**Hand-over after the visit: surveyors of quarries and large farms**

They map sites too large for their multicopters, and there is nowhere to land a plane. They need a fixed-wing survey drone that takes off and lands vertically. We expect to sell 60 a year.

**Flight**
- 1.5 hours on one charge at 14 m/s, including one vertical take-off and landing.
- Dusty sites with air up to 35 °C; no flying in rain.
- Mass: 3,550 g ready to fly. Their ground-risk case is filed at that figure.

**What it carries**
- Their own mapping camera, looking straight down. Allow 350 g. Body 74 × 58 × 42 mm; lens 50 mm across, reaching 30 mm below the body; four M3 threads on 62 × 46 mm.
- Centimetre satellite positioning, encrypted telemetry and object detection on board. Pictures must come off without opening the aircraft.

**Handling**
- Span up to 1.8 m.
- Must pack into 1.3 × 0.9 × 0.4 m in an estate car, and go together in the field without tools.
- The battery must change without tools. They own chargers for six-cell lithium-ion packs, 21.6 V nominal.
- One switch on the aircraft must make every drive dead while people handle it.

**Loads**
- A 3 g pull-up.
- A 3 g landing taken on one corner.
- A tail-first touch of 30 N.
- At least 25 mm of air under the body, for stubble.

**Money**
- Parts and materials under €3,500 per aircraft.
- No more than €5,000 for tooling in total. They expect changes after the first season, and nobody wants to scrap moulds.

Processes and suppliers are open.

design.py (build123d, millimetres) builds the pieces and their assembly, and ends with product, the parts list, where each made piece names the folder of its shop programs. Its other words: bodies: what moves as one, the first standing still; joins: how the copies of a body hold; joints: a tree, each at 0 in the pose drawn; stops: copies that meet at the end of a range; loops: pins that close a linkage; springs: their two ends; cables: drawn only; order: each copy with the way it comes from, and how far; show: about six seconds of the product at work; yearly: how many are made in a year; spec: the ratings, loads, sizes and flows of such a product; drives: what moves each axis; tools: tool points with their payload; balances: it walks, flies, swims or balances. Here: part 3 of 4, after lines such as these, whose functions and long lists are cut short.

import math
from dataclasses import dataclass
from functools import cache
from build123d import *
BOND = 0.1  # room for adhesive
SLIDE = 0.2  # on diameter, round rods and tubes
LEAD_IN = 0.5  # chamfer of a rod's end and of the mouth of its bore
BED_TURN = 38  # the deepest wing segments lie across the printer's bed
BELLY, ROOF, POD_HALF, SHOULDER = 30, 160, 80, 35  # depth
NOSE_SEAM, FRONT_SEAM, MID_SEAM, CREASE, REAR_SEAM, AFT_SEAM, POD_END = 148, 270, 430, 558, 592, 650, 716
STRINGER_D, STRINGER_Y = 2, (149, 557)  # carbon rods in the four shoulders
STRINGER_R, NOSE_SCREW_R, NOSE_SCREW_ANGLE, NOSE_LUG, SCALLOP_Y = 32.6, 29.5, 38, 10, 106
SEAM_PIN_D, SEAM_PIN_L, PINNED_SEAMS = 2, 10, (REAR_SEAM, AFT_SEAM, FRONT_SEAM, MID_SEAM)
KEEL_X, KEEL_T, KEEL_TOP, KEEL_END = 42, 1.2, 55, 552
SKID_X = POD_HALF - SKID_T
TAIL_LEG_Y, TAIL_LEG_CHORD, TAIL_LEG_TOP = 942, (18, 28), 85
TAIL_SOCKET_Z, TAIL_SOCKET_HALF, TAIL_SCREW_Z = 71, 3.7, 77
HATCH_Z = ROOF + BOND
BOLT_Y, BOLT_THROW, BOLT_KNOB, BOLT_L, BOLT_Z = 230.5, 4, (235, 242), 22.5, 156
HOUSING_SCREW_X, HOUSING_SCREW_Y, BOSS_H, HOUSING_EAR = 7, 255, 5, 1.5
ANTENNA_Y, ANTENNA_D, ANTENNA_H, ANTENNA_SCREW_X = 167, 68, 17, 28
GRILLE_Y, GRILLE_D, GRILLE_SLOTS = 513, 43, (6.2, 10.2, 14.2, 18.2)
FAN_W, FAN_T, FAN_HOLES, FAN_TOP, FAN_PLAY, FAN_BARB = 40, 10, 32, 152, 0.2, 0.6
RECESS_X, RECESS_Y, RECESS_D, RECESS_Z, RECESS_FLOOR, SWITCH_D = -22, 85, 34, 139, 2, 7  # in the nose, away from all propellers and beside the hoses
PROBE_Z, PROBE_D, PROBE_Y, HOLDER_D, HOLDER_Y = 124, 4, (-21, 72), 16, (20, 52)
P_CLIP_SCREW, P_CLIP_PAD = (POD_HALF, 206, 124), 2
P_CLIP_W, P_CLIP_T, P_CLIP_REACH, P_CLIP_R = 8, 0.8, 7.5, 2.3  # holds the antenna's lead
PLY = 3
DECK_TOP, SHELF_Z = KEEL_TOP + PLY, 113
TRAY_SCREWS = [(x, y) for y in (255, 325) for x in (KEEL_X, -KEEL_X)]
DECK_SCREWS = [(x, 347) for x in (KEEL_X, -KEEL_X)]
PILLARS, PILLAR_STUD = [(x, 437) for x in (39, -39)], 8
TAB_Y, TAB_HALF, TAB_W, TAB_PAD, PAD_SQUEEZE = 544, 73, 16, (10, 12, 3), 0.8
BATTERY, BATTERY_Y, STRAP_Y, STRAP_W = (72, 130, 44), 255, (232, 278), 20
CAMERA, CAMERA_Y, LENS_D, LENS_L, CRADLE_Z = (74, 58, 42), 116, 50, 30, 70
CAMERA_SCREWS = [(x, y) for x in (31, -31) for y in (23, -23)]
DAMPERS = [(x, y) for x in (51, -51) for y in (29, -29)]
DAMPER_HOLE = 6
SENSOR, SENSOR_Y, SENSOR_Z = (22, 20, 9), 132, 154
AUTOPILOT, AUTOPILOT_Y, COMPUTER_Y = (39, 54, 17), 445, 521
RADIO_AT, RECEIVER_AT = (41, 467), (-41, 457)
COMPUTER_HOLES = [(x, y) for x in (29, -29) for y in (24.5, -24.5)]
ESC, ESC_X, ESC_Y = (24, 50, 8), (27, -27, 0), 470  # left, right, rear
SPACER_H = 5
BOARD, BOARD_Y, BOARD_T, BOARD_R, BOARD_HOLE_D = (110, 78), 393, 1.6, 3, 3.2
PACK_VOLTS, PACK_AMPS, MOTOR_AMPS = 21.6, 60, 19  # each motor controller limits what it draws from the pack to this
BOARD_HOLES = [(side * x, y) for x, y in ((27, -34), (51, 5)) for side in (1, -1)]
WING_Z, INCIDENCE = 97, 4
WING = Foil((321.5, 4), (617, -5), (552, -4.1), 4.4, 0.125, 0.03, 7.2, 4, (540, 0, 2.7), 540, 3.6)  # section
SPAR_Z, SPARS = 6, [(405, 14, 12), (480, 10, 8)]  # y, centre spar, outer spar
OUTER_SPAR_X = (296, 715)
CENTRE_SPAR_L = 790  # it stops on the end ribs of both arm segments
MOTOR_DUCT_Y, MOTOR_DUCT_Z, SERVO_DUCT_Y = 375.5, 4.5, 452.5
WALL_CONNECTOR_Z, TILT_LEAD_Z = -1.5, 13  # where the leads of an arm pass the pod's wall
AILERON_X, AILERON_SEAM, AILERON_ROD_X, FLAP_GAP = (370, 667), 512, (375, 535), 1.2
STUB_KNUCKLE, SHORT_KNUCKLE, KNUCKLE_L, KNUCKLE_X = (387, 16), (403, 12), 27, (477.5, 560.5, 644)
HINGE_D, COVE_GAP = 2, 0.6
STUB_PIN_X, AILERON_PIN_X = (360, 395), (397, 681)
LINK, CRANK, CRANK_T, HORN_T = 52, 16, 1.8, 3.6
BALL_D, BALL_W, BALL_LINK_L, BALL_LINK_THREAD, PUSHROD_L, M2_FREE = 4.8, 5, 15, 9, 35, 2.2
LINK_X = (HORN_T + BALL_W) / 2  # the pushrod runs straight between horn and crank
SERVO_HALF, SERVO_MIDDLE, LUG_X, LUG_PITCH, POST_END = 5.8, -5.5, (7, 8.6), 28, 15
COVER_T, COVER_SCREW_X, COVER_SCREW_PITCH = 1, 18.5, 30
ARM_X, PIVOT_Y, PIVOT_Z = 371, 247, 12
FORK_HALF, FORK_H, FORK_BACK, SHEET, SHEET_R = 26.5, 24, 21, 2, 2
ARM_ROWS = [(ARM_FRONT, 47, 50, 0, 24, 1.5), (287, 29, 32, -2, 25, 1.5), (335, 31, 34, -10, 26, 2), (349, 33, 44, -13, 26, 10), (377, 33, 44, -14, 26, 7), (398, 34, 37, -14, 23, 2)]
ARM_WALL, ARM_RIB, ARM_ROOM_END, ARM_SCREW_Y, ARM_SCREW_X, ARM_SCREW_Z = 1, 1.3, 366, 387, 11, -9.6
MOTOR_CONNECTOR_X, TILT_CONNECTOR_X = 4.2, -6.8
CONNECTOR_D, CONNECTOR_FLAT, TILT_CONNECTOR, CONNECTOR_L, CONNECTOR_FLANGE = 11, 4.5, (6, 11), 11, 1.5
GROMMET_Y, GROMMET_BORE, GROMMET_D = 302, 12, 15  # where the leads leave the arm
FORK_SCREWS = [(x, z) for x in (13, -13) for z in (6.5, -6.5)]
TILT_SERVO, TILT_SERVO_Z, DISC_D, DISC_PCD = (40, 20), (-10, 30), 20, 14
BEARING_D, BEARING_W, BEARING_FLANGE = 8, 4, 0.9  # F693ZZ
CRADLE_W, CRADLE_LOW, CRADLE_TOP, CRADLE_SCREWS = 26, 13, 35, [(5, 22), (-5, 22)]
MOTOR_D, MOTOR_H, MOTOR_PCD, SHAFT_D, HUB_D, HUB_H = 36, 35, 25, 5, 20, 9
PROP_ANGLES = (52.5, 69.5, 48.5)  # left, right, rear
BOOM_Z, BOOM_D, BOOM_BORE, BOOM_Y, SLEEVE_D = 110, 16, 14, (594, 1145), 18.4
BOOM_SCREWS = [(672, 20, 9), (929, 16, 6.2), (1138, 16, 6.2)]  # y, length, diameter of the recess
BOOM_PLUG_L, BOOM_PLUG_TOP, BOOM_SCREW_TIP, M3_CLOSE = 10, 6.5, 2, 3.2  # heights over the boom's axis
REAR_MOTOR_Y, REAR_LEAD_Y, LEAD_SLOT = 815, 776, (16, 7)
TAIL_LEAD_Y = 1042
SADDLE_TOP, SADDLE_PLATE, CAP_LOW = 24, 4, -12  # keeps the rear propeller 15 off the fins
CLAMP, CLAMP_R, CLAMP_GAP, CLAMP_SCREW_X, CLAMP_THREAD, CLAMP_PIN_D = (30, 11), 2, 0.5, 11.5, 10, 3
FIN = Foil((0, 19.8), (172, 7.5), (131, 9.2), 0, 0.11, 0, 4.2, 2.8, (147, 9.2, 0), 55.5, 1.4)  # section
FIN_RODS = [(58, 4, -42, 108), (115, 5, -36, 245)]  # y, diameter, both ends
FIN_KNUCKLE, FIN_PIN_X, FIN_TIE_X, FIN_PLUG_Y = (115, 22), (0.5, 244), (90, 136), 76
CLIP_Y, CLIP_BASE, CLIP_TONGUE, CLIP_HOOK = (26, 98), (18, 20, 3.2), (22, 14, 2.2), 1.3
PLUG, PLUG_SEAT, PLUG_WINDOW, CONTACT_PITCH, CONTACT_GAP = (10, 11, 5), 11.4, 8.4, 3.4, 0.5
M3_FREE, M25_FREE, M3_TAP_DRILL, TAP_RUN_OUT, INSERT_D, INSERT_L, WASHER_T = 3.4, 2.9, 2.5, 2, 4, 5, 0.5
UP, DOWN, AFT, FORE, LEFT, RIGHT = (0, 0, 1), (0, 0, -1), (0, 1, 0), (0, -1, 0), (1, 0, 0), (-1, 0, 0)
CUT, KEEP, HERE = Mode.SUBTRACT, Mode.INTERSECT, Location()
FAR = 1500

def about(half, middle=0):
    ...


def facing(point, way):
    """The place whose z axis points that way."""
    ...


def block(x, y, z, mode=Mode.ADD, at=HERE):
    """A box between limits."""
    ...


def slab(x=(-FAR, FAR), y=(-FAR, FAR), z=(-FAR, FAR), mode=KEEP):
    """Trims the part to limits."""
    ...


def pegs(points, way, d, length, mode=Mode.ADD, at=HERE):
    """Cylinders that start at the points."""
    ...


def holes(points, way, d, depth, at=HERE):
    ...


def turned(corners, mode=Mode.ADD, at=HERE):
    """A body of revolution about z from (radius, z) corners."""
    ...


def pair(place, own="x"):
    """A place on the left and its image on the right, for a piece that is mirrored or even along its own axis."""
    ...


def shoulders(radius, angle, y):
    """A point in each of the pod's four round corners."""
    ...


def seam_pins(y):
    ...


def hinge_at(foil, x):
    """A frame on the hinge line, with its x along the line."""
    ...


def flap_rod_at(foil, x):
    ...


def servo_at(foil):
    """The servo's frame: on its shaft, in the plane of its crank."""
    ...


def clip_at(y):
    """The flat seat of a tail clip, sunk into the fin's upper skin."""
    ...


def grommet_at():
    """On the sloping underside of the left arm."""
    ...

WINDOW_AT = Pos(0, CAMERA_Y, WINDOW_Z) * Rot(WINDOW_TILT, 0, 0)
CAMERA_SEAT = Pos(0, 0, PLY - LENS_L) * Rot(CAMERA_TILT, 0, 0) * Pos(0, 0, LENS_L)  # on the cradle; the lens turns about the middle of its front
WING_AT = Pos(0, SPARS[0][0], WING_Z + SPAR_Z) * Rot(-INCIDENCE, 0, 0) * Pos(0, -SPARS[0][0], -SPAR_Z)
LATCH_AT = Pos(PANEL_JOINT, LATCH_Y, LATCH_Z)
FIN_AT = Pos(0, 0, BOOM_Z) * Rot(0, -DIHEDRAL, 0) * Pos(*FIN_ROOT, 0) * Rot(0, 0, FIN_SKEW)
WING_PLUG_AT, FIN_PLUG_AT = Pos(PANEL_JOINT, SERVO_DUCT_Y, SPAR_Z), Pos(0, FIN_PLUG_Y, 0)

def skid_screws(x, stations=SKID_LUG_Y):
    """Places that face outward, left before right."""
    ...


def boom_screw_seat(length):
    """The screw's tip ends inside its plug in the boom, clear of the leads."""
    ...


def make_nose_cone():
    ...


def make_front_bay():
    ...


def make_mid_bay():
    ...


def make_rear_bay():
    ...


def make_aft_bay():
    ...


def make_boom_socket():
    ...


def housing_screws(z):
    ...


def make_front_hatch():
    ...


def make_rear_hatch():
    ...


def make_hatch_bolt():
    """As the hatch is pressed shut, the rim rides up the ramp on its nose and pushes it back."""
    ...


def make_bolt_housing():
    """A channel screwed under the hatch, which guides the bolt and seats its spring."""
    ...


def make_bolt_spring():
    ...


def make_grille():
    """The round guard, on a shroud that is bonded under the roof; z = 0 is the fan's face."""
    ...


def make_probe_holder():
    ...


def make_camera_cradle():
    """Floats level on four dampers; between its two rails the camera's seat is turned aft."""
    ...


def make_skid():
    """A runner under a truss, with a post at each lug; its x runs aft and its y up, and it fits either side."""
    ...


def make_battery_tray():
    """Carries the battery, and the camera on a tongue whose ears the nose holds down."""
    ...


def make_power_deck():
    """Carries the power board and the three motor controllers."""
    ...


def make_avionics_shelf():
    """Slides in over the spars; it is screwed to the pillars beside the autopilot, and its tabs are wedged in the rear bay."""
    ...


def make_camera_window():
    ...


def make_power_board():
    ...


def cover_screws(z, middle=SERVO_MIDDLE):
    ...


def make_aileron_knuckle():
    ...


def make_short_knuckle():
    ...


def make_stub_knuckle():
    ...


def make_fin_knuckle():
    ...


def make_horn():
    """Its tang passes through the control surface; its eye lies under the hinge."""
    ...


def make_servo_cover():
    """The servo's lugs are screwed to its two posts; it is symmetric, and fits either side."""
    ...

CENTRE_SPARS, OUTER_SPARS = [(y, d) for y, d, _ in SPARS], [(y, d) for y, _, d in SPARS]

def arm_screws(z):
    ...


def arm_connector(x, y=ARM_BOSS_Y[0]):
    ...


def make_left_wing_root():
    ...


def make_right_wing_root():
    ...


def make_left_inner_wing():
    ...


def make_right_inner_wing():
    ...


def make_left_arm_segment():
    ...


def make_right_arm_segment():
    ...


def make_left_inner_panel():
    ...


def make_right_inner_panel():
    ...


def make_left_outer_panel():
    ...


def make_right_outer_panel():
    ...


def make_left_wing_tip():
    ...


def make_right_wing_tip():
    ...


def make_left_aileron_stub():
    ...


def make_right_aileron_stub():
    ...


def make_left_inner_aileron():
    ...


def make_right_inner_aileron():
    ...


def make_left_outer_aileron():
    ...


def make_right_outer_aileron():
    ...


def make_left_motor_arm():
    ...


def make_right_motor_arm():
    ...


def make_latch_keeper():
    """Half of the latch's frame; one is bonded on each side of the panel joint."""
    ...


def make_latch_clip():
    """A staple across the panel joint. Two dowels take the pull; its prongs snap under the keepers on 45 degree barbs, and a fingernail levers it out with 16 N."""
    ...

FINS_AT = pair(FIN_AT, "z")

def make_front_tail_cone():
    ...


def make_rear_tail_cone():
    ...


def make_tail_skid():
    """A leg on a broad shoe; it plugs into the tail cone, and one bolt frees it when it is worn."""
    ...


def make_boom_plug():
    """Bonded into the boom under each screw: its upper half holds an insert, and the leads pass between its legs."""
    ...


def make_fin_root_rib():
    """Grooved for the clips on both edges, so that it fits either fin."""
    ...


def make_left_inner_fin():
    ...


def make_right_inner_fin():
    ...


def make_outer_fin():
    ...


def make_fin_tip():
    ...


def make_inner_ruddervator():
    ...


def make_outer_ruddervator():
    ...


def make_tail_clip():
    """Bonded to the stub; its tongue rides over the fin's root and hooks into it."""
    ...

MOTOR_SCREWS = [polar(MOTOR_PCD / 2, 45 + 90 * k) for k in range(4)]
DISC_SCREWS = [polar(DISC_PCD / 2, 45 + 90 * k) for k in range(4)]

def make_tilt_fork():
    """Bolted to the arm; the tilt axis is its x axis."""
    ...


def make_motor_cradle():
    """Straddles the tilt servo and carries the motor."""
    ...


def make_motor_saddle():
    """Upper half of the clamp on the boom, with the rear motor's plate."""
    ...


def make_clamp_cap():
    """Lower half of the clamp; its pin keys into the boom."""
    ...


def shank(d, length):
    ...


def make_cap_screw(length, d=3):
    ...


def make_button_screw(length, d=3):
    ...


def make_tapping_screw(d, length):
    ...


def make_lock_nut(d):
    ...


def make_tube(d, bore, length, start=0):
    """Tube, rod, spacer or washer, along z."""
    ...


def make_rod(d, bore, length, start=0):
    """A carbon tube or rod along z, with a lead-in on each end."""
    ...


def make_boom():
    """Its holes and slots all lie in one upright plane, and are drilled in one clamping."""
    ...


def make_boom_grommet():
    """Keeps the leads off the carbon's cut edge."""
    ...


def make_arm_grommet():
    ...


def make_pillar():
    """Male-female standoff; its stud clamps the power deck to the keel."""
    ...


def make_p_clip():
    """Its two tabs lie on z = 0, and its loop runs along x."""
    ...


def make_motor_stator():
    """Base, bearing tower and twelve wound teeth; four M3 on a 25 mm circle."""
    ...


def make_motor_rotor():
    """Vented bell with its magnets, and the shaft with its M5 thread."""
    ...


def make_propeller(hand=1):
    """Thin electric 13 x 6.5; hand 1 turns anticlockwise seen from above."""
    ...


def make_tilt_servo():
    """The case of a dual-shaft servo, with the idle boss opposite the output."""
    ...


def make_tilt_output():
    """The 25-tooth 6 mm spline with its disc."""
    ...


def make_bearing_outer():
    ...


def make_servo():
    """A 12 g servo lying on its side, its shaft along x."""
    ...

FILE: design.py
def make_servo_crank():
    with BuildPart() as crank:
        with BuildSketch(Plane.YZ):
            Circle(3.5)
            Polygon((-3.4, -0.5), (-2.3, -CRANK), (2.3, -CRANK), (3.4, -0.5), align=None)
            with Locations((0, -CRANK)):
                Circle(2.8)
        extrude(amount=CRANK_T / 2, both=True)
        pegs([(0, 0, 0)], LEFT, 4.6, 8.45)
        holes([(-1, 0, -CRANK)], LEFT, M2_FREE, 2)
    return crank.part


def make_pushrod():
    """M2 threaded rod; screwing it in or out of its ball links trims the surface."""
    with BuildPart() as rod:
        turned([*shank(2, PUSHROD_L)[:-1], (1, -0.24), (0.76, 0), (0, 0)])
    return rod.part


def make_ball_link():
    """The eye lies on x, and the tapped shank runs along y."""
    with BuildPart() as link:
        pegs([(-1.5, 0, 0)], LEFT, BALL_D + 2.6, 3)
        pegs([(0, BALL_D / 2 + 0.6, 0)], AFT, 4, BALL_LINK_L - BALL_D / 2 - 0.6)
        Sphere(BALL_D / 2 + 0.01, rotation=(0, 90, 0), mode=CUT)
        holes([(0, BALL_LINK_L, 0)], FORE, 2, BALL_LINK_THREAD)
    return link.part


def make_link_ball():
    with BuildPart() as ball:
        Sphere(BALL_D / 2, rotation=(0, 90, 0))
        pegs([(-BALL_W / 2, 0, 0)], LEFT, 3.4, BALL_W)
        holes([(-BALL_W / 2, 0, 0)], LEFT, 2.05, BALL_W)
    return ball.part


def contacts(x):
    return [(x, k * CONTACT_PITCH, 0) for k in (-1, 0, 1)]


def make_panel_plug():
    with BuildPart() as plug:
        block((CONTACT_GAP, PLUG[0]), about(PLUG[1] / 2), about(PLUG[2] / 2))
        chamfer(plug.faces().sort_by(Axis.X)[-1].edges(), LEAD_IN)
        pegs(contacts(CONTACT_GAP), RIGHT, 1, CONTACT_GAP + BOND)
    return plug.part


def make_panel_socket():
    with BuildPart() as socket:
        block((-PLUG[0], 0), about(PLUG[1] / 2), about(PLUG[2] / 2))
        chamfer(socket.faces().sort_by(Axis.X)[0].edges(), LEAD_IN)
        holes(contacts(0), RIGHT, 3, BOND)
    return socket.part


def make_motor_connector():
    """Both halves, mated, along z; the flange is on the half that stays, and the flat keys them."""
    radius, ends = CONNECTOR_D / 2, (-CONNECTOR_L, CONNECTOR_FLANGE + CONNECTOR_L)
    with BuildPart() as connector:
        turned([(0, ends[0]), (radius - LEAD_IN, ends[0]), (radius, ends[0] + LEAD_IN), (radius, 0), (radius + 1, 0), (radius + 1, CONNECTOR_FLANGE),
                (radius, CONNECTOR_FLANGE), (radius, ends[1] - LEAD_IN), (radius - LEAD_IN, ends[1]), (0, ends[1])])
        slab(y=(-CONNECTOR_FLAT, FAR))
    return connector.part


def make_tilt_connector():
    """Both halves, mated, along z."""
    width, height = TILT_CONNECTOR
    with BuildPart() as connector:
        block(about(width / 2), about(height / 2), (-CONNECTOR_L, CONNECTOR_FLANGE + CONNECTOR_L))
        chamfer(connector.faces().filter_by(Axis.Z).edges(), LEAD_IN)
        block(about(width / 2), about(height / 2 + 1), (0, CONNECTOR_FLANGE))
    return connector.part


def make_shelf_pad():
    with BuildPart() as pad:
        case(TAB_PAD, 1)
    return pad.part


def case(size, radius=2):
    """A small unit's housing, standing on z = 0."""
    with BuildSketch() as outline:
        RectangleRounded(*size[:2], radius)
    extrude(outline.sketch, size[2], UP)


def make_antenna():
    with BuildPart() as antenna:
        turned([(0, 0), (ANTENNA_D / 2, 0), (ANTENNA_D / 2, 9), (ANTENNA_D / 2 - 3, 13), (ANTENNA_D / 2 - 9, ANTENNA_H), (0, ANTENNA_H)])
        with BuildSketch(Plane.XY.offset(9)):
            with Locations(*((x, 0) for x in about(ANTENNA_SCREW_X + 5))):
                SlotCenterToCenter(10, 7)
        extrude(amount=ANTENNA_H, mode=CUT)
        holes([(x, 0, 0) for x in about(ANTENNA_SCREW_X)], UP, M3_FREE, ANTENNA_H)
    return antenna.part


def make_probe():
    """Pitot-static tube along z, with a straight and an angled barb."""
    length = PROBE_Y[1] - PROBE_Y[0]
    with BuildPart() as probe:
        turned([(0.6, 0), (1.2, 0), (PROBE_D / 2, 3), (PROBE_D / 2, HOLDER_Y[1] - PROBE_Y[0]), (3, HOLDER_Y[1] - PROBE_Y[0]), (3, length), (1, length), (1, length + 8), (0.6, length + 8)])
        pegs([(1.8, 0, length - 3)], (1, 0, 1), 2, 10)
        holes([(0, -3, 12)], AFT, 0.6, 6)
    return probe.part


def make_airspeed_sensor():
    with BuildPart() as sensor:
        case(SENSOR)
        pegs([(x, 0, SENSOR[2]) for x in about(4)], UP, 2, 6)
    return sensor.part


def make_arming_switch():
    with BuildPart() as switch:
        turned([(0, -9), (SWITCH_D / 2, -9), (SWITCH_D / 2, 0), (5.5, 0), (5.5, 1.5), (4.5, 2.5), (3, 2.5), (3, 7), (2.3, 7.7), (0, 7.7)])
        for x in about(2):
            block(about(0.3, x), about(1), (-12, -9))
    return switch.part


def make_switch_nut():
    with BuildPart() as nut:
        with BuildSketch():
            RegularPolygon(5, 6, major_radius=False)
            Circle(SWITCH_D / 2, mode=CUT)
        extrude(amount=-2)
    return nut.part


def make_fan():
    with BuildPart() as fan:
        case((FAN_W, FAN_W, FAN_T), 3.5)
        holes([(0, 0, 0)], UP, FAN_W - 2, FAN_T)
        pegs([(0, 0, 0)], UP, 18, FAN_T - 1)
        for k in range(7):
            block((8, 18), about(0.5), about(4.5), at=Rot(0, 0, 360 / 7 * k) * Pos(0, 0, 5.5) * Rot(48, 0, 0))
        for turn in (0, 90):
            block(about(FAN_W / 2 - 0.5), about(1.2), (0, 1.4), at=Rot(0, 0, turn))
        holes([(x, y, 0) for x in about(FAN_HOLES / 2) for y in about(FAN_HOLES / 2)], UP, 3.2, FAN_T)
    return fan.part


def make_battery():
    with BuildPart() as battery:
        with BuildSketch(Plane.XZ):
            RectangleRounded(BATTERY[0], BATTERY[2], 9, align=(Align.CENTER, Align.MIN))
        extrude(amount=BATTERY[1] / 2, both=True)
        chamfer(battery.faces().filter_by(Axis.Y).edges(), 1.5)
    return battery.part

def make_strap():
    half, top = BATTERY[0] / 2, PLY + BATTERY[2]
    with BuildPart() as strap:
        with BuildSketch(Plane.XZ) as loop:
            for grow, mode in ((1.2, Mode.ADD), (0, CUT)):
                with Locations((0, top + grow)):
                    RectangleRounded(2 * (half + grow), top / 2 + 12, 9 + grow, align=(Align.CENTER, Align.MAX), mode=mode)
                with Locations((0, -grow)):
                    RectangleRounded(2 * (half + grow), top / 2 + 5, 0.4 + grow, align=(Align.CENTER, Align.MIN), mode=mode)
        extrude(amount=STRAP_W / 2, both=True)
    return strap.part


def make_camera():
    with BuildPart() as camera:
        case(CAMERA, 4)
        turned([(0, 0), (LENS_D / 2, 0), (LENS_D / 2, 12 - LENS_L), (LENS_D / 2 - 2, 10 - LENS_L), (LENS_D / 2 - 2, -LENS_L), (LENS_D / 2 - 5, -LENS_L), (12, 3 - LENS_L), (0, 2 - LENS_L)])
        holes([(x, y, 0) for x, y in CAMERA_SCREWS], UP, 3, 7)
    return camera.part


def make_damper():
    neck, gap = DAMPER_HOLE / 2, CRADLE_Z - DECK_TOP
    half = [(neck + 0.2, -PLY - 1.5), (neck + 0.8, -PLY), (neck, -PLY), (neck, 0), (4.5, 0), (6, gap / 3)]
    with BuildPart() as damper:
        turned([(1.5, -PLY - 1.5), *half, *((r, gap - z) for r, z in reversed(half)), (1.5, gap + PLY + 1.5)])
    return damper.part


def make_controller():
    with BuildPart() as controller:
        case((*ESC[:2], ESC[2] - 2))
        for k in range(7):
            block(about(0.7, 3 * k - 9), about(16), (ESC[2] - 2, ESC[2]))
    return controller.part


def make_autopilot():
    with BuildPart() as autopilot:
        case(AUTOPILOT, 3)
        chamfer(autopilot.edges().group_by(Axis.Z)[-1], 1)
    return autopilot.part


def make_computer():
    with BuildPart() as computer:
        case((85, 56, 1.6), 3)
        block(about(20), about(18), (1.6, 5))
        for k in range(9):
            block(about(0.6, 4.6 * (k - 4)), about(18), (5, 14))
        for y in (-17, 0, 17):
            block((33, 42.5) if y else (25, 42.5), about(7, y), (1.6, 15))
        block((-40, -35), about(18), (1.6, 10))
        holes([(x, y, 0) for x, y in COMPUTER_HOLES], UP, 2.7, 2)
    return computer.part


def make_radio():
    with BuildPart() as radio:
        case((28, 50, 11))
        pegs([(8, 25, 7)], AFT, 6, 55)  # its antenna
    return radio.part


def make_receiver():
    with BuildPart() as receiver:
        case((16, 26, 6))
        pegs([(-5, -13, 4)], FORE, 1.5, 60)  # its antenna
    return receiver.part


# ---------------------------------------------------------------- places; left comes before right, and wing before tail

BED_AT = WING_AT * Rot(-BED_TURN, 0, 0)
SURFACES = [(WING, WING_AT), (FIN, FIN_AT)]
FORKS_AT = [WING_AT * Pos(x, PIVOT_Y, PIVOT_Z) for x in (ARM_X, -ARM_X)]
TILTS_AT = [at * Rot(INCIDENCE, 0, 0) for at in FORKS_AT]  # upright for hover
CLAMP_AT = Pos(0, REAR_MOTOR_Y, BOOM_Z)
MOTORS_AT = [*(at * Pos(0, 0, CRADLE_TOP) for at in TILTS_AT), CLAMP_AT * Pos(0, 0, SADDLE_TOP)]
ROTORS_AT = [at * Rot(0, 0, angle) for at, angle in zip(MOTORS_AT, PROP_ANGLES)]
PROPS_AT = [at * Pos(0, 0, MOTOR_H) for at in ROTORS_AT]
BOARD_Z, SHELF_TOP, CAMERA_Z = DECK_TOP + SPACER_H, SHELF_Z + PLY, CRADLE_Z + PLY
FAN_AT, COMPUTER_AT, CAMERA_AT = Pos(0, GRILLE_Y, FAN_TOP), Pos(0, COMPUTER_Y, SHELF_TOP + SPACER_H), Pos(0, CAMERA_Y, 0)
CAMERA_SEAT_AT = CAMERA_AT * Pos(0, 0, CRADLE_Z) * CAMERA_SEAT
BOARD_SCREWS = [(x, BOARD_Y + y) for x, y in BOARD_HOLES]
ARM_CONNECTOR_AT, TILT_CONNECTOR_AT = (WING_AT * Plane(arm_connector(x), LEFT, FORE).location for x in (MOTOR_CONNECTOR_X, TILT_CONNECTOR_X))
WALL_CONNECTOR_AT = WING_AT * Plane((POD_HALF, MOTOR_DUCT_Y, WALL_CONNECTOR_Z), AFT, LEFT).location
DECK_CONNECTOR_AT = Plane((0, DECK_SCREWS[0][1], DECK_TOP + CONNECTOR_FLAT), AFT, LEFT).location
P_CLIP_AT = Plane(P_CLIP_SCREW, FORE, RIGHT).offset(P_CLIP_PAD).location
ALONG_X = Rot(0, 90, 0)


def on_surfaces(place, own="x"):
    """A place on each aileron and each ruddervator."""
    return [at for foil, frame in SURFACES for at in pair(frame * place(foil), own)]


def horn_at(foil):
    return hinge_at(foil, foil.horn_x)


def crank_at(foil):
    return servo_at(foil) * Rot(-foil.bay_tilt, 0, 0)


def cover_at(foil):
    return servo_at(foil) * Pos(0, SERVO_MIDDLE, -SERVO_HALF - COVER_T)


def pushrod_at(foil):
    """The pushrod's frame: in the horn's ball, with the crank's ball on its -y axis."""
    return horn_at(foil) * Pos(LINK_X, 0, -CRANK) * Rot(foil.bay_tilt, 0, 0)


def on_pushrods(*places):
    return [at for place in places for at in on_surfaces(lambda foil: pushrod_at(foil) * place)]


def on_tilts(points, way, frames=TILTS_AT):
    return [at * facing(p, way) for at in frames for p in points]


def on_forks(points, way):
    return on_tilts(points, way, FORKS_AT)


def length(span, line=(0, 0)):
    return round((span[1] - span[0]) / math.cos(math.radians(line[1])))


if __name__ == "__main__":
    insert, screw_6, screw_8 = make_tube(INSERT_D, 3, INSERT_L, -INSERT_L), make_button_screw(6), make_button_screw(8)
    screw_10, screw_14, small_screw = make_button_screw(10), make_button_screw(14), make_button_screw(6, 2.5)
    nose_screw, antenna_screw, cone_screw, disc_screw = make_cap_screw(16), make_cap_screw(14), make_cap_screw(BOOM_SCREWS[1][1]), make_button_screw(5)
    spline_screw, clamp_screw, computer_screw = make_cap_screw(8), make_cap_screw(20), make_button_screw(14, 2.5)
    tapping_screw, link_screw, link_nut = make_tapping_screw(2.2, 6.5), make_cap_screw(12, 2), make_lock_nut(2)
    nut, small_nut, prop_nut, prop_washer = make_lock_nut(3), make_lock_nut(2.5), make_lock_nut(SHAFT_D), make_tube(10, 5.3, 1)
    spacer, small_spacer, pillar = make_tube(6, 3.2, SPACER_H), make_tube(5, 2.7, SPACER_H), make_pillar()
    stringer, seam_pin = make_rod(STRINGER_D, 0, length(STRINGER_Y)), make_rod(SEAM_PIN_D, 0, SEAM_PIN_L, -SEAM_PIN_L / 2)
    skid, washer, boom_plug = make_skid(), make_tube(7, 3.2, WASHER_T), make_boom_plug()
    strap, damper, controller, grommet = make_strap(), make_damper(), make_controller(), make_arm_grommet()
    boom_grommet, shelf_pad, motor_connector, tilt_connector = make_boom_grommet(), make_shelf_pad(), make_motor_connector(), make_tilt_connector()
    centre_spars = [make_rod(d, d - 2, CENTRE_SPAR_L, -CENTRE_SPAR_L / 2) for _, d in CENTRE_SPARS]
    outer_spars = [make_rod(d - SLIDE, d - 2, length(OUTER_SPAR_X)) for _, d in OUTER_SPARS]
    fin_rods = [make_rod(d, d - 2, length(span)) for _, d, *span in FIN_RODS]
    stub_pin, aileron_pin, fin_pin = (make_rod(HINGE_D, 0, length(span, foil.hinge)) for span, foil in ((STUB_PIN_X, WING), (AILERON_PIN_X, WING), (FIN_PIN_X, FIN)))
    aileron_tie, fin_tie = make_rod(HINGE_D, 0, length(AILERON_ROD_X)), make_rod(HINGE_D, 0, length(FIN_TIE_X))
    long_knuckle, short_knuckle, stub_knuckle, fin_knuckle = make_aileron_knuckle(), make_short_knuckle(), make_stub_knuckle(), make_fin_knuckle()
    horn, cover, servo, crank = make_horn(), make_servo_cover(), make_servo(), make_servo_crank()
    pushrod, ball_link, ball = make_pushrod(), make_ball_link(), make_link_ball()
    keeper, latch, clip, plug, socket = make_latch_keeper(), make_latch_clip(), make_tail_clip(), make_panel_plug(), make_panel_socket()
    root_rib, outer_fin, fin_tip, inner_rudder, outer_rudder = make_fin_root_rib(), make_outer_fin(), make_fin_tip(), make_inner_ruddervator(), make_outer_ruddervator()
    fork, cradle, tilt_servo, tilt_output = make_tilt_fork(), make_motor_cradle(), make_tilt_servo(), make_tilt_output()
    outer_ring, inner_ring = make_bearing_outer(), make_tube(4.6, 3, BEARING_W)
    stator, rotor, propeller = make_motor_stator(), make_motor_rotor(), make_propeller()
    bearing_face = (-FORK_HALF - BEARING_FLANGE, 0, 0)
    plugs_at = [*pair(WING_AT * WING_PLUG_AT, "z"), *pair(FIN_AT * FIN_PLUG_AT, "z")]

    assembly = Compound(children=[
        HERE * make_nose_cone(),  # Nose cone-1
        HERE * make_front_bay(),  # Front bay-1
        HERE * make_mid_bay(),  # Mid bay-1
        HERE * make_rear_bay(),  # Rear bay-1
        HERE * make_aft_bay(),  # Aft bay-1
        HERE * make_boom_socket(),  # Boom socket-1
        *[facing(p, AFT) * stringer for p in shoulders(STRINGER_R, 45, STRINGER_Y[0])],  # Stringer
        *[facing(p, AFT) * seam_pin for y in PINNED_SEAMS for p in seam_pins(y)],  # Seam pin
        *[Plane((x, 0, 0), AFT, LEFT).location * skid for x in (SKID_X, -POD_HALF)],  # Skid
        *[at * insert for at in skid_screws(SKID_X)],  # Skid insert
        *[at * washer for at in skid_screws(POD_HALF)],  # Skid washer
        *[at * screw_10 for at in skid_screws(POD_HALF + WASHER_T)],  # Skid screw
        *[facing(p, FORE) * insert for p in shoulders(NOSE_SCREW_R, NOSE_SCREW_ANGLE, NOSE_SEAM)],  # Nose insert
        *[facing(p, FORE) * nose_screw for p in shoulders(NOSE_SCREW_R, NOSE_SCREW_ANGLE, NOSE_SEAM - NOSE_LUG)],  # Nose screw
        facing((0, HOLDER_Y[0], PROBE_Z), AFT) * make_probe_holder(),  # Probe holder-1
        Plane((0, PROBE_Y[0], PROBE_Z), LEFT, AFT).location * make_probe(),  # Airspeed probe-1
        Pos(0, ANTENNA_Y, ROOF) * make_antenna(),  # Antenna-1
        *[Pos(x, ANTENNA_Y, ROOF) * insert for x in about(ANTENNA_SCREW_X)],  # Antenna insert
        *[Pos(x, ANTENNA_Y, ROOF + 9) * antenna_screw for x in about(ANTENNA_SCREW_X)],  # Antenna screw
        P_CLIP_AT * make_p_clip(),  # Lead clip-1
        facing(P_CLIP_SCREW, LEFT) * screw_8,  # Lead clip screw-1
        P_CLIP_AT * Pos(0, 0, 2 * P_CLIP_T) * nut,  # Lead clip nut-1
        WINDOW_AT * make_camera_window(),  # Camera window-1
        HERE * make_front_hatch(),  # Front hatch-1
        HERE * make_rear_hatch(),  # Rear hatch-1
        HERE * make_hatch_bolt(),  # Hatch bolt-1
        HERE * make_bolt_housing(),  # Bolt housing-1
        *[facing(p, DOWN) * tapping_screw for p in housing_screws(HATCH_Z - BOSS_H - HOUSING_EAR)],  # Housing screw
        facing((0, BOLT_Y + BOLT_L, BOLT_Z), AFT) * make_bolt_spring(),  # Bolt spring-1
        FAN_AT * make_grille(),  # Grille-1
        FAN_AT * Pos(0, 0, -FAN_T) * make_fan(),  # Fan-1
        Pos(RECESS_X, RECESS_Y, RECESS_Z) * make_arming_switch(),  # Arming switch-1
        Pos(RECESS_X, RECESS_Y, RECESS_Z - RECESS_FLOOR) * make_switch_nut(),  # Switch nut-1

        Pos(0, 0, KEEL_TOP) * make_battery_tray(),  # Battery tray-1
        *[Pos(x, y, KEEL_TOP) * insert for x, y in TRAY_SCREWS + DECK_SCREWS + PILLARS],  # Keel insert
        *[Pos(x, y, DECK_TOP) * screw_8 for x, y in TRAY_SCREWS],  # Tray screw
        Pos(0, BATTERY_Y, DECK_TOP) * make_battery(),  # Battery-1
        *[Pos(0, y, KEEL_TOP) * strap for y in STRAP_Y],  # Battery strap
        *[CAMERA_AT * Pos(x, y, DECK_TOP) * damper for x, y in DAMPERS],  # Damper
        CAMERA_AT * Pos(0, 0, CRADLE_Z) * make_camera_cradle(),  # Camera cradle-1
        CAMERA_SEAT_AT * make_camera(),  # Camera-1
        *[CAMERA_SEAT_AT * facing((x, y, -PLY), DOWN) * screw_8 for x, y in CAMERA_SCREWS],  # Camera screw
        Pos(0, SENSOR_Y, SENSOR_Z) * Rot(180, 0, 0) * make_airspeed_sensor(),  # Airspeed sensor-1
        Pos(0, 0, KEEL_TOP) * make_power_deck(),  # Power deck-1
        *[Pos(x, y, DECK_TOP) * screw_8 for x, y in DECK_SCREWS],  # Deck screw
        Pos(0, BOARD_Y, BOARD_Z) * make_power_board(),  # Power board-1
        *[Pos(x, y, DECK_TOP) * spacer for x, y in BOARD_SCREWS],  # Board spacer
        *[Pos(x, y, BOARD_Z + BOARD_T) * screw_14 for x, y in BOARD_SCREWS],  # Board screw
        *[facing((x, y, KEEL_TOP), DOWN) * nut for x, y in BOARD_SCREWS],  # Board nut
        *[Pos(x, ESC_Y, DECK_TOP) * controller for x in ESC_X],  # Motor controller
        *[at * motor_connector for at in (*pair(ARM_CONNECTOR_AT), *pair(WALL_CONNECTOR_AT), DECK_CONNECTOR_AT)],  # Motor connector
        *[at * tilt_connector for at in pair(TILT_CONNECTOR_AT)],  # Tilt connector
        *[Pos(x, y, DECK_TOP) * pillar for x, y in PILLARS],  # Pillar
        *[Pos(x, y, SHELF_TOP) * screw_8 for x, y in PILLARS],  # Pillar screw
        Pos(0, 0, SHELF_Z) * make_avionics_shelf(),  # Avionics shelf-1
        *[Pos(x, TAB_Y, SHELF_TOP) * shelf_pad for x in about(TAB_HALF - TAB_PAD[0] / 2)],  # Shelf pad
        Pos(0, AUTOPILOT_Y, SHELF_TOP) * make_autopilot(),  # Autopilot-1
        Pos(*RADIO_AT, SHELF_TOP) * make_radio(),  # Telemetry radio-1
        Pos(*RECEIVER_AT, SHELF_TOP) * make_receiver(),  # Control receiver-1
        COMPUTER_AT * make_computer(),  # Computer-1
        *[COMPUTER_AT * Pos(x, y, -SPACER_H) * small_spacer for x, y in COMPUTER_HOLES],  # Computer spacer
        *[COMPUTER_AT * facing((x, y, -SPACER_H - PLY), DOWN) * computer_screw for x, y in COMPUTER_HOLES],  # Computer screw
        *[COMPUTER_AT * Pos(x, y, 1.6) * small_nut for x, y in COMPUTER_HOLES],  # Computer nut

        WING_AT * facing((0, SPARS[0][0], SPAR_Z), LEFT) * centre_spars[0],  # Main spar-1
        WING_AT * facing((0, SPARS[1][0], SPAR_Z), LEFT) * centre_spars[1],  # Rear spar-1
        BED_AT * make_left_wing_root(),  # Left wing root-1
        BED_AT * make_right_wing_root(),  # Right wing root-1
        BED_AT * make_left_inner_wing(),  # Left inner wing-1
        BED_AT * make_right_inner_wing(),  # Right inner wing-1
        WING_AT * make_left_arm_segment(),  # Left arm segment-1
        WING_AT * make_right_arm_segment(),  # Right arm segment-1
        *[at * outer_spars[0] for at in pair(WING_AT * facing((OUTER_SPAR_X[0], SPARS[0][0], SPAR_Z), LEFT))],  # Outer main spar
        *[at * outer_spars[1] for at in pair(WING_AT * facing((OUTER_SPAR_X[0], SPARS[1][0], SPAR_Z), LEFT))],  # Outer rear spar
        WING_AT * make_left_inner_panel(),  # Left inner panel-1
        WING_AT * make_right_inner_panel(),  # Right inner panel-1
        WING_AT * make_left_outer_panel(),  # Left outer panel-1
        WING_AT * make_right_outer_panel(),  # Right outer panel-1
        WING_AT * make_left_wing_tip(),  # Left wing tip-1
        WING_AT * make_right_wing_tip(),  # Right wing tip-1
        *[at * Rot(0, 0, turn) * keeper for turn in (180, 0) for at in pair(WING_AT * LATCH_AT, "y")],  # Latch keeper
        *[at * latch for at in pair(WING_AT * LATCH_AT)],  # Latch clip
        WING_AT * make_left_aileron_stub(),  # Left aileron stub-1
        WING_AT * make_right_aileron_stub(),  # Right aileron stub-1
        WING_AT * make_left_inner_aileron(),  # Left inner aileron-1
        WING_AT * make_right_inner_aileron(),  # Right inner aileron-1
        WING_AT * make_left_outer_aileron(),  # Left outer aileron-1
        WING_AT * make_right_outer_aileron(),  # Right outer aileron-1
        *[at * aileron_tie for at in pair(WING_AT * flap_rod_at(WING, AILERON_ROD_X[0]) * ALONG_X)],  # Aileron tie
        *[at * stub_knuckle for at in pair(WING_AT * hinge_at(WING, STUB_KNUCKLE[0]))],  # Stub knuckle
        *[at * short_knuckle for at in pair(WING_AT * hinge_at(WING, SHORT_KNUCKLE[0]))],  # Short knuckle
        *[pair(WING_AT * hinge_at(WING, x))[0] * long_knuckle for x in KNUCKLE_X],  # Left knuckle
        *[pair(WING_AT * hinge_at(WING, x))[1] * long_knuckle for x in KNUCKLE_X],  # Right knuckle
        *[at * stub_pin for at in pair(WING_AT * hinge_at(WING, STUB_PIN_X[0]) * ALONG_X)],  # Stub pin
        *[at * aileron_pin for at in pair(WING_AT * hinge_at(WING, AILERON_PIN_X[0]) * ALONG_X)],  # Aileron pin
        *[at * horn for at in on_surfaces(horn_at)[:2]],  # Aileron horn
        *[at * horn for at in on_surfaces(horn_at)[2:]],  # Ruddervator horn
        *[at * servo for at in on_surfaces(servo_at, "z")],  # Servo
        *[at * crank for at in on_surfaces(crank_at, "y")],  # Servo crank
        *[at * cover for at in on_surfaces(cover_at, "y")],  # Servo cover
        *[at * tapping_screw for p in cover_screws(0, 0) for at in on_surfaces(lambda foil: cover_at(foil) * facing(p, DOWN))],  # Cover screw
        *[at * tapping_screw for y in about(LUG_PITCH / 2, SERVO_MIDDLE) for at in on_surfaces(lambda foil: servo_at(foil) * facing((LUG_X[0], y, 0), RIGHT))],  # Lug screw
        *[at * pushrod for at in on_pushrods(facing((0, (PUSHROD_L - LINK) / 2, 0), AFT))],  # Pushrod
        *[at * ball_link for at in on_pushrods(Pos(0, -LINK, 0), Rot(0, 0, 180))],  # Ball link
        *[at * ball for at in on_pushrods(Pos(0, -LINK, 0), HERE)],  # Link ball
        *[at * link_screw for at in on_pushrods(facing((-BALL_W / 2, -LINK, 0), RIGHT), facing((BALL_W / 2, 0, 0), LEFT))],  # Link screw
        *[at * link_nut for at in on_pushrods(facing((BALL_W / 2 + CRANK_T, -LINK, 0), LEFT), facing((-BALL_W / 2 - HORN_T, 0, 0), RIGHT))],  # Link nut
        *[at * plug for at in plugs_at],  # Panel plug
        *[at * socket for at in plugs_at],  # Panel socket

        WING_AT * make_left_motor_arm(),  # Left motor arm-1
        WING_AT * make_right_motor_arm(),  # Right motor arm-1
        *[at * grommet for at in pair(WING_AT * grommet_at())],  # Arm grommet
        *[at * insert for p in arm_screws(ARM_SCREW_Z) for at in pair(WING_AT * facing(p, DOWN))],  # Arm insert
        *[at * screw_10 for p in arm_screws(ARM_ROWS[-1][3]) for at in pair(WING_AT * facing(p, DOWN))],  # Arm screw
        *[at * insert for at in on_forks([(x, FORK_BACK, z) for x, z in FORK_SCREWS], FORE)],  # Fork insert
        *[at * fork for at in FORKS_AT],  # Tilt fork
        *[at * screw_6 for at in on_forks([(x, FORK_BACK - SHEET, z) for x, z in FORK_SCREWS], FORE)],  # Fork screw
        *[at * tilt_servo for at in TILTS_AT],  # Tilt servo
        *[at * tilt_output for at in FORKS_AT],  # Tilt output
        *[at * disc_screw for at in on_forks([(FORK_HALF, y, z) for y, z in DISC_SCREWS], LEFT)],  # Disc screw
        *[at * spline_screw for at in on_forks([(FORK_HALF, 0, 0)], LEFT)],  # Spline screw
        *[at * outer_ring for at in on_tilts([bearing_face], LEFT)],  # Bearing outer ring
        *[at * inner_ring for at in on_tilts([bearing_face], LEFT)],  # Bearing inner ring
        *[at * screw_10 for at in on_tilts([bearing_face], RIGHT)],  # Pivot screw
        *[at * cradle for at in TILTS_AT],  # Motor cradle
        *[at * small_screw for side in (1, -1) for at in on_tilts([(side * (TILT_SERVO[0] / 2 + SHEET), y, z) for y, z in CRADLE_SCREWS], (side, 0, 0))],  # Cradle screw
        *[at * stator for at in MOTORS_AT],  # Motor stator
        *[at * rotor for at in ROTORS_AT],  # Motor rotor
        *[at * screw_6 for at in on_tilts([(x, y, CRADLE_TOP - SHEET) for x, y in MOTOR_SCREWS], DOWN)],  # Front motor screw
        *[CLAMP_AT * facing((x, y, SADDLE_TOP - SADDLE_PLATE), DOWN) * screw_8 for x, y in MOTOR_SCREWS],  # Rear motor screw
        *[at * propeller for at in PROPS_AT[::2]],  # Propeller
        PROPS_AT[1] * make_propeller(-1),  # Reverse propeller-1
        *[at * Pos(0, 0, HUB_H) * prop_washer for at in PROPS_AT],  # Propeller washer
        *[at * Pos(0, 0, HUB_H + 1) * prop_nut for at in PROPS_AT],  # Propeller nut

        HERE * make_boom(),  # Boom-1
        *[Pos(0, y, BOOM_Z) * boom_grommet for y in (REAR_LEAD_Y, TAIL_LEAD_Y)],  # Boom grommet
        *[Pos(0, y, BOOM_Z) * boom_plug for y, *_ in BOOM_SCREWS],  # Boom plug
        *[Pos(0, y, BOOM_Z + BOOM_PLUG_TOP) * insert for y, *_ in BOOM_SCREWS],  # Boom insert
        Pos(0, BOOM_SCREWS[0][0], boom_screw_seat(BOOM_SCREWS[0][1])) * make_cap_screw(BOOM_SCREWS[0][1]),  # Boom screw-1
        *[Pos(0, y, boom_screw_seat(reach)) * cone_screw for y, reach, _ in BOOM_SCREWS[1:]],  # Cone screw
        CLAMP_AT * make_motor_saddle(),  # Motor saddle-1
        CLAMP_AT * make_clamp_cap(),  # Clamp cap-1
        CLAMP_AT * Pos(0, 0, CAP_LOW) * make_tube(CLAMP_PIN_D, 0, 6),  # Clamp pin-1
        *[CLAMP_AT * facing((x, 0, CAP_LOW), DOWN) * clamp_screw for x in about(CLAMP_SCREW_X)],  # Clamp screw
        HERE * make_front_tail_cone(),  # Front tail cone-1
        HERE * make_rear_tail_cone(),  # Rear tail cone-1
        HERE * make_tail_skid(),  # Tail skid-1
        facing((TAIL_SOCKET_HALF, TAIL_LEG_Y, TAIL_SCREW_Z), LEFT) * make_button_screw(12),  # Tail skid screw-1
        facing((-TAIL_SOCKET_HALF, TAIL_LEG_Y, TAIL_SCREW_Z), RIGHT) * nut,  # Tail skid nut-1
        *[at * clip for y in CLIP_Y for at in pair(FIN_AT * clip_at(y), "y")],  # Tail clip
        *[at * fin_rods[0] for at in pair(FIN_AT * facing((FIN_RODS[0][2], FIN_RODS[0][0], 0), LEFT))],  # Front fin rod
        *[at * fin_rods[1] for at in pair(FIN_AT * facing((FIN_RODS[1][2], FIN_RODS[1][0], 0), LEFT))],  # Rear fin rod
        *[at * root_rib for at in FINS_AT],  # Fin root rib
        pair(FIN_AT)[0] * make_left_inner_fin(),  # Left inner fin-1
        pair(FIN_AT)[1] * make_right_inner_fin(),  # Right inner fin-1
        *[at * outer_fin for at in FINS_AT],  # Outer fin
        *[at * fin_tip for at in FINS_AT],  # Fin tip
        *[at * fin_knuckle for at in pair(FIN_AT * hinge_at(FIN, FIN_KNUCKLE[0]))],  # Fin knuckle
        *[at * fin_pin for at in pair(FIN_AT * hinge_at(FIN, FIN_PIN_X[0]) * ALONG_X)],  # Ruddervator pin
        *[at * inner_rudder for at in FINS_AT],  # Inner ruddervator
        *[at * outer_rudder for at in FINS_AT],  # Outer ruddervator
        *[at * fin_tie for at in pair(FIN_AT * flap_rod_at(FIN, FIN_TIE_X[0]) * ALONG_X)],  # Ruddervator tie
    ])


# ---------------------------------------------------------------- the product

SIDES = ((1, "Left"), (2, "Right"))
GREY, WHITE, BLACK, DARK_RED = "#a9abae plastic", "#f2f0ee plastic", "#202022 plastic", "#4a2026"


def copies(name, *numbers):
    return [f"{name}-{k}" for k in numbers]


def run(name, first, count):
    return copies(name, *range(first, first + count))


def point(at, p=(0, 0, 0)):
    return [round(v, 4) for v in (at * Pos(*p)).position]


def heading(at, way):
    return [round(b - a, 4) for a, b in zip(point(at), point(at, way))]


def sided(k, v):
    """A point or direction of the left side (k = 1), or its image on the right."""
    return [v[0] * (1 if k == 1 else -1), v[1], v[2]]


def made(material, finish, *names, folder=None):
    return {name: {"folder": folder or name.lower().replace(" ", "_"), "material": material, "finish": finish} for name in names}


def standard(name, *pieces, finish="stainless steel"):
    return {piece: {"bought": name, "finish": finish} for piece in pieces}


def unit(name, material, finish, grams=None, **more):
    return {"bought": name, "material": material, "finish": finish, **({"grams": grams} if grams else {}), **more}


def carbon(d, bore, long, work=""):
    """The carbon supplier cuts, chamfers and drills these to the drawing, wet and under extraction; the shop works no carbon."""
    name = f"carbon fibre tube {d:g} x {bore} x {long}" if bore else f"carbon fibre rod {d} x {long}"
    return unit(name + work, "carbon fibre", "#26272a plastic", round(1.55e-3 * math.pi / 4 * (d * d - bore * bore) * long, 2))


def tapped(d, starts, way, depth, male=False):
    pitch = {2: 0.4, 2.5: 0.45, 3: 0.5, 5: 0.8, 7: 0.75}[d]
    return [{"male": male, "d": d, "pitch": pitch, "from": list(p), "to": [a + depth * w for a, w in zip(p, way)]} for p in starts]


def both(*names):
    return [f"{side} {name}" for name in names for _, side in SIDES]


MOTOR = "brushless outrunner motor 3016, 500 rpm/V, 22 V 500 W, on two shielded ball bearings"
TILT = "dual-shaft digital robot servo, steel gears, 6 V 2.2 A, 2.4 N m"
SERVO = "metal-geared digital servo 12 g, 6 V 0.5 A, 0.25 N m"
BALL_LINK = "ball link M2 with 4.8 mm ball"
BEARING = "flanged ball bearing F693ZZ 3 x 8 x 4"

# The one-bead skins of wing and fins are filament; what takes landings, hinges and screws is sintered, and has no weak layers
PIECES = {
    **made("ASA", GREY, *both("wing root", "inner wing", "inner panel", "outer panel", "inner fin"), "Outer fin", "Servo cover"),
    **made("PA12", GREY, "Nose cone", "Front bay", "Mid bay", "Rear bay", "Aft bay", "Boom socket",
           *both("wing tip", "aileron stub", "inner aileron", "outer aileron"), "Fin tip", "Inner ruddervator", "Outer ruddervator", "Short knuckle", "Fin knuckle"),
    **made("PA12", GREY, "Left knuckle", folder="aileron_knuckle"),
    **made("PA12", BLACK, "Right knuckle", folder="aileron_knuckle"),
    **made("PA12", BLACK, "Stub knuckle"),
    **made("ASA", WHITE, "Fin root rib", "Probe holder"),
    **made("PA12", WHITE, *both("motor arm"), "Front hatch", "Rear hatch", "Grille", "Latch keeper", "Latch clip", "Tail clip", "Bolt housing", "Boom plug", "Camera cradle"),
    **made("PA12", GREY, *both("arm segment"), "Front tail cone", "Rear tail cone"),
    **made("PA12", BLACK, "Hatch bolt"),
    **made("PA12", BLACK, "Aileron horn", folder="horn"),
    **made("PA12", WHITE, "Ruddervator horn", folder="horn"),
    **made("plywood", "birch", "Battery tray", "Power deck", "Avionics shelf"),
    **made("plywood", f"{DARK_RED} paint", "Skid"),

    **made("PA12", f"{DARK_RED} plastic", "Tail skid"),
    **made("acrylic", "clear", "Camera window"),
    **made("aluminium 5052-H32", "aluminium", "Tilt fork", "Motor cradle"),
    **made("aluminium 6061-T6", "aluminium", "Motor saddle", "Clamp cap"),
    **made("stainless steel 304", "stainless steel", "Bolt spring"),
    **made("FR4", "green", "Power board"),

    "Main spar": carbon(SPARS[0][1], SPARS[0][2], CENTRE_SPAR_L),
    "Rear spar": carbon(SPARS[1][1], SPARS[1][2], CENTRE_SPAR_L),
    "Outer main spar": carbon(SPARS[0][2] - SLIDE, SPARS[0][2] - 2, length(OUTER_SPAR_X)),  # sold ground, to telescope
    "Outer rear spar": carbon(SPARS[1][2] - SLIDE, SPARS[1][2] - 2, length(OUTER_SPAR_X)),
    "Boom": carbon(BOOM_D, BOOM_BORE, length(BOOM_Y), ", drilled and slotted to order"),
    "Front fin rod": carbon(FIN_RODS[0][1], FIN_RODS[0][1] - 2, length(FIN_RODS[0][2:])),
    "Rear fin rod": carbon(FIN_RODS[1][1], FIN_RODS[1][1] - 2, length(FIN_RODS[1][2:])),
    "Stringer": carbon(STRINGER_D, 0, length(STRINGER_Y)),
    "Seam pin": carbon(SEAM_PIN_D, 0, SEAM_PIN_L),
    "Stub pin": carbon(HINGE_D, 0, length(STUB_PIN_X, WING.hinge)),
    "Aileron pin": carbon(HINGE_D, 0, length(AILERON_PIN_X, WING.hinge)),
    "Ruddervator pin": carbon(HINGE_D, 0, length(FIN_PIN_X, FIN.hinge)),
    "Aileron tie": carbon(HINGE_D, 0, length(AILERON_ROD_X)),
    "Ruddervator tie": carbon(HINGE_D, 0, length(FIN_TIE_X)),

    "Motor stator": unit(MOTOR, "aluminium", "#3a3b3e paint", 62, threads=tapped(3, [(x, y, 0) for x, y in MOTOR_SCREWS], UP, 5.5)),
    "Motor rotor": unit(MOTOR, "steel", "black paint", 48, threads=tapped(5, [(0, 0, MOTOR_H + 18)], DOWN, 12, male=True)),
    "Propeller": unit("thin electric propeller 13 x 6.5", "PA6-GF30", "#5c5d61 plastic", 25),
    "Reverse propeller": unit("thin electric propeller 13 x 6.5, reverse pitch", "PA6-GF30", "#5c5d61 plastic", 25),
    "Motor controller": unit(f"brushless motor controller 40 A, 6S, with its input current limit set to {MOTOR_AMPS} A", "aluminium", "#23406e paint", 26),
    "Tilt servo": unit(TILT, "aluminium", "#1d1a1c paint", 55, threads=[
        *tapped(3, [(BEARING_W - FORK_HALF - BEARING_FLANGE, 0, 0)], LEFT, 8),
        *(t for side in (1, -1) for t in tapped(2.5, [(side * TILT_SERVO[0] / 2, y, z) for y, z in CRADLE_SCREWS], (-side, 0, 0), 6))]),
    "Tilt output": unit(TILT, "steel", "steel", 5, threads=[
        *tapped(3, [(FORK_HALF - SHEET, y, z) for y, z in DISC_SCREWS], RIGHT, 2.9), *tapped(3, [(FORK_HALF - SHEET, 0, 0)], RIGHT, 8)]),
    "Bearing outer ring": unit(BEARING, "stainless steel", "steel", 0.7),
    "Bearing inner ring": unit(BEARING, "stainless steel", "steel", 0.3),
    "Servo": unit(SERVO, "ABS", BLACK, 11),
    "Servo crank": unit(SERVO, "PA6-GF30", BLACK, 1),
    "Ball link": unit(BALL_LINK, "PA6", BLACK, threads=tapped(2, [(0, BALL_LINK_L, 0)], FORE, BALL_LINK_THREAD)),
    "Link ball": unit(BALL_LINK, "brass", "brass"),
    "Arm grommet": unit(f"rubber grommet {GROMMET_BORE} x {GROMMET_D}, for a 1 mm wall", "rubber", "black rubber"),
    "Boom grommet": unit("oval rubber grommet 14 x 5, for a 1 mm wall", "rubber", "black rubber"),
    "Panel plug": unit("three-pole spring-pin connector, 3 A", "PA6", BLACK, 1),
    "Panel socket": unit("three-pole target pad connector, 3 A", "PA6", BLACK, 1),
    "Motor connector": unit("keyed three-pole connector pair with 3.5 mm bullets, 30 A", "PA6", "#d8b520 plastic", 5),
    "Tilt connector": unit("keyed and latched three-pole connector pair, 3 A", "PA6", WHITE, 1),
    "Shelf pad": unit("self-adhesive foam pad 10 x 12 x 3", "foam", "black rubber"),
    "Battery": unit("lithium-ion battery pack 6S2P 21700, 21.6 V 10 Ah 60 A, with 60 A slow fuse, protection, thermistor and anti-spark XT60 plug", "PVC", "#2456a6 plastic", 880),
    "Battery strap": unit("rubber-faced hook-and-loop battery strap 20 x 300", "fabric", "#b02020 fabric", 5),
    "Camera": unit("mapping camera 24 MP with 25 mm lens, 5 V 3 W", "aluminium", "black paint", 300, threads=tapped(3, [(x, y, 0) for x, y in CAMERA_SCREWS], UP, 7)),
    "Damper": unit("push-in damping ball 12 x 12", "silicone", "#3c78c8 rubber"),
    "Antenna": unit("RTK satellite receiver with antenna and compass, 5 V 1 W", "ASA", "#1c1c1f plastic", 49),
    "Airspeed probe": unit("pitot-static probe 4 mm", "aluminium", "aluminium", 4),
    "Airspeed sensor": unit("differential pressure sensor, 5 V 0.05 W", "ABS", BLACK, 4),
    "Autopilot": unit("autopilot with inertial sensors and barometer, 14 outputs, 5 V 2.5 W", "aluminium", "#d06a1c paint", 39),
    "Computer": unit("single-board companion computer with heat sink and Wi-Fi, 5 V 7 W", "aluminium", "#2c6e3c paint", 60),
    "Telemetry radio": unit("encrypted telemetry radio with antenna, 5 V 1 W", "aluminium", "#8f9a8c paint", 28),
    "Control receiver": unit("radio control receiver with antenna, 5 V 0.3 W", "ABS", BLACK, 4),
    "Fan": unit("fan 40 x 10, 5 V 0.5 W", "PBT-GF30", BLACK, 12),
    "Pillar": unit("aluminium male-female standoff M3 x 55, 5.5 across flats", "aluminium", "#b02020 paint", 3.8, threads=[
        *tapped(3, [(0, 0, 0)], DOWN, PILLAR_STUD, male=True), *tapped(3, [(0, 0, SHELF_Z - DECK_TOP)], DOWN, 8)]),
    "Board spacer": unit("nylon spacer 3.2 x 6 x 5", "PA6", WHITE),
    "Computer spacer": unit("nylon spacer 2.7 x 5 x 5", "PA6", WHITE),
    "Arming switch": unit("latching push-button switch 7 mm, 30 V 1 A", "brass", "black paint", 3, threads=tapped(SWITCH_D, [(0, 0, -9)], UP, 8.5, male=True)),
    "Switch nut": unit("panel nut M7 x 0.75", "brass", "nickel", threads=tapped(SWITCH_D, [(0, 0, 0)], DOWN, 2)),
    "Lead clip": unit("nylon P-clip 3 mm", "PA6", BLACK),
    **standard("INSERT M3x5", "Nose insert", "Antenna insert", "Skid insert", "Keel insert", "Arm insert", "Fork insert", "Boom insert", finish="brass"),
    **standard("ISO4762 M2x12", "Link screw"),
    **standard("ISO4762 M3x8", "Spline screw", finish="blackened steel"),
    **standard("ISO4762 M3x14", "Antenna screw"),
    **standard("ISO4762 M3x16", "Nose screw", "Cone screw", finish="blackened steel"),
    **standard("ISO4762 M3x20", "Boom screw", finish="blackened steel"),
    **standard("ISO4762 M3x20", "Clamp screw"),
    **standard("ISO7380 M3x5", "Disc screw"),
    **standard("ISO7380 M3x6", "Fork screw", "Front motor screw"),
    **standard("ISO7380 M3x8", "Tray screw", "Deck screw", "Camera screw", "Pillar screw", "Rear motor screw", "Lead clip screw"),
    **standard("ISO7380 M3x10", "Arm screw", "Pivot screw", "Skid screw"),
    **standard("ISO7380 M3x12", "Tail skid screw"),
    **standard("ISO7380 M3x14", "Board screw"),
    **standard("ISO7380 M2.5x6", "Cradle screw"),
    **standard("ISO7380 M2.5x14", "Computer screw"),
    **standard("TAPPING 2.2x6.5", "Cover screw", "Lug screw", "Housing screw"),
    **standard("ROD M2x35", "Pushrod"),
    **standard("ISO10511 M2", "Link nut"),
    **standard("ISO10511 M3", "Board nut", "Lead clip nut", "Tail skid nut"),
    **standard("ISO10511 M2.5", "Computer nut"),
    **standard("ISO7040 M5", "Propeller nut", finish="blackened steel"),
    **standard("ISO7089 M3", "Skid washer"),
    **standard("ISO7089 M5", "Propeller washer", finish="blackened steel"),
    **standard("ISO2338 3x6", "Clamp pin"),
}
PIECES["Motor saddle"]["threads"] = tapped(3, [(x, 0, CLAMP_GAP) for x in about(CLAMP_SCREW_X)], UP, CLAMP_THREAD)

ROTORS = ["left rotor", "right rotor", "rear rotor"]
PROPELLERS = ["Propeller-1", "Reverse propeller-1", "Propeller-2"]
FLAPS = ["left aileron", "right aileron", "left ruddervator", "right ruddervator"]
HORNS = [*run("Aileron horn", 1, 2), *run("Ruddervator horn", 1, 2)]
BODIES, JOINTS, LOOPS, DRIVES, JOINS = {"airframe": [], "hatch bolt": ["Hatch bolt-1"]}, [], [], [], []


def join(how, piece, *others):
    JOINS.extend([piece, other, how] for other in others)


def chain(*pieces):
    for piece, other in zip(pieces, pieces[1:]):
        join("glue", piece, other)


def hinge(name, on, moves, at, axis, travel=None):
    JOINTS.append({"name": name, "type": "hinge", "on": on, "moves": moves, "at": point(at), "axis": list(axis), **({"range": list(travel)} if travel else {})})


chain("Front bay-1", "Mid bay-1", "Rear bay-1", "Aft bay-1", "Boom socket-1")
chain("Nose cone-1", "Probe holder-1", "Airspeed probe-1")
chain("Front hatch-1", "Rear hatch-1")
join("glue", "Boom-1", *run("Boom plug", 1, 3))  # pod and both halves of the tail cone are only screwed to these
join("rests", "Front hatch-1", "Mid bay-1")  # its tongues and its bolt hold it down
join("glue", "Mid bay-1", *run("Stringer", 1, 4), *run("Seam pin", 5, 4), "Main spar-1", *run("Motor connector", 3, 2))
join("glue", "Aft bay-1", *run("Seam pin", 1, 4))
join("glue", "Nose cone-1", "Camera window-1", "Switch nut-1")
join("glue", "Rear bay-1", "Grille-1", "Rear spar-1")
join("snap", "Grille-1", "Fan-1")
join("press", "Front bay-1", *run("Nose insert", 1, 4), *run("Antenna insert", 1, 2), *copies("Skid insert", 1, 3), *run("Keel insert", 1, 2))
join("press", "Mid bay-1", *run("Keel insert", 3, 4), *copies("Skid insert", 2, 4))
join("press", "Rear bay-1", *run("Keel insert", 7, 2))
for k in (1, 2, 3):
    join("press", f"Boom plug-{k}", f"Boom insert-{k}")
for piece in ("Battery tray-1", "Camera cradle-1"):
    join("snap", piece, *run("Damper", 1, 4))
for piece in ("Battery tray-1", "Battery-1"):
    join("tie", piece, *run("Battery strap", 1, 2))  # the straps shut by hook and loop
join("glue", "Nose cone-1", "Airspeed sensor-1")
join("glue", "Power deck-1", *run("Motor controller", 1, 3), "Motor connector-5")
join("glue", "Avionics shelf-1", "Autopilot-1", "Telemetry radio-1", "Control receiver-1", *run("Shelf pad", 1, 2))
join("snap", "Boom-1", *run("Boom grommet", 1, 2))
join("press", "Clamp cap-1", "Clamp pin-1")
for half in ("Motor saddle-1", "Clamp cap-1"):
    join("clamp", half, "Boom-1")
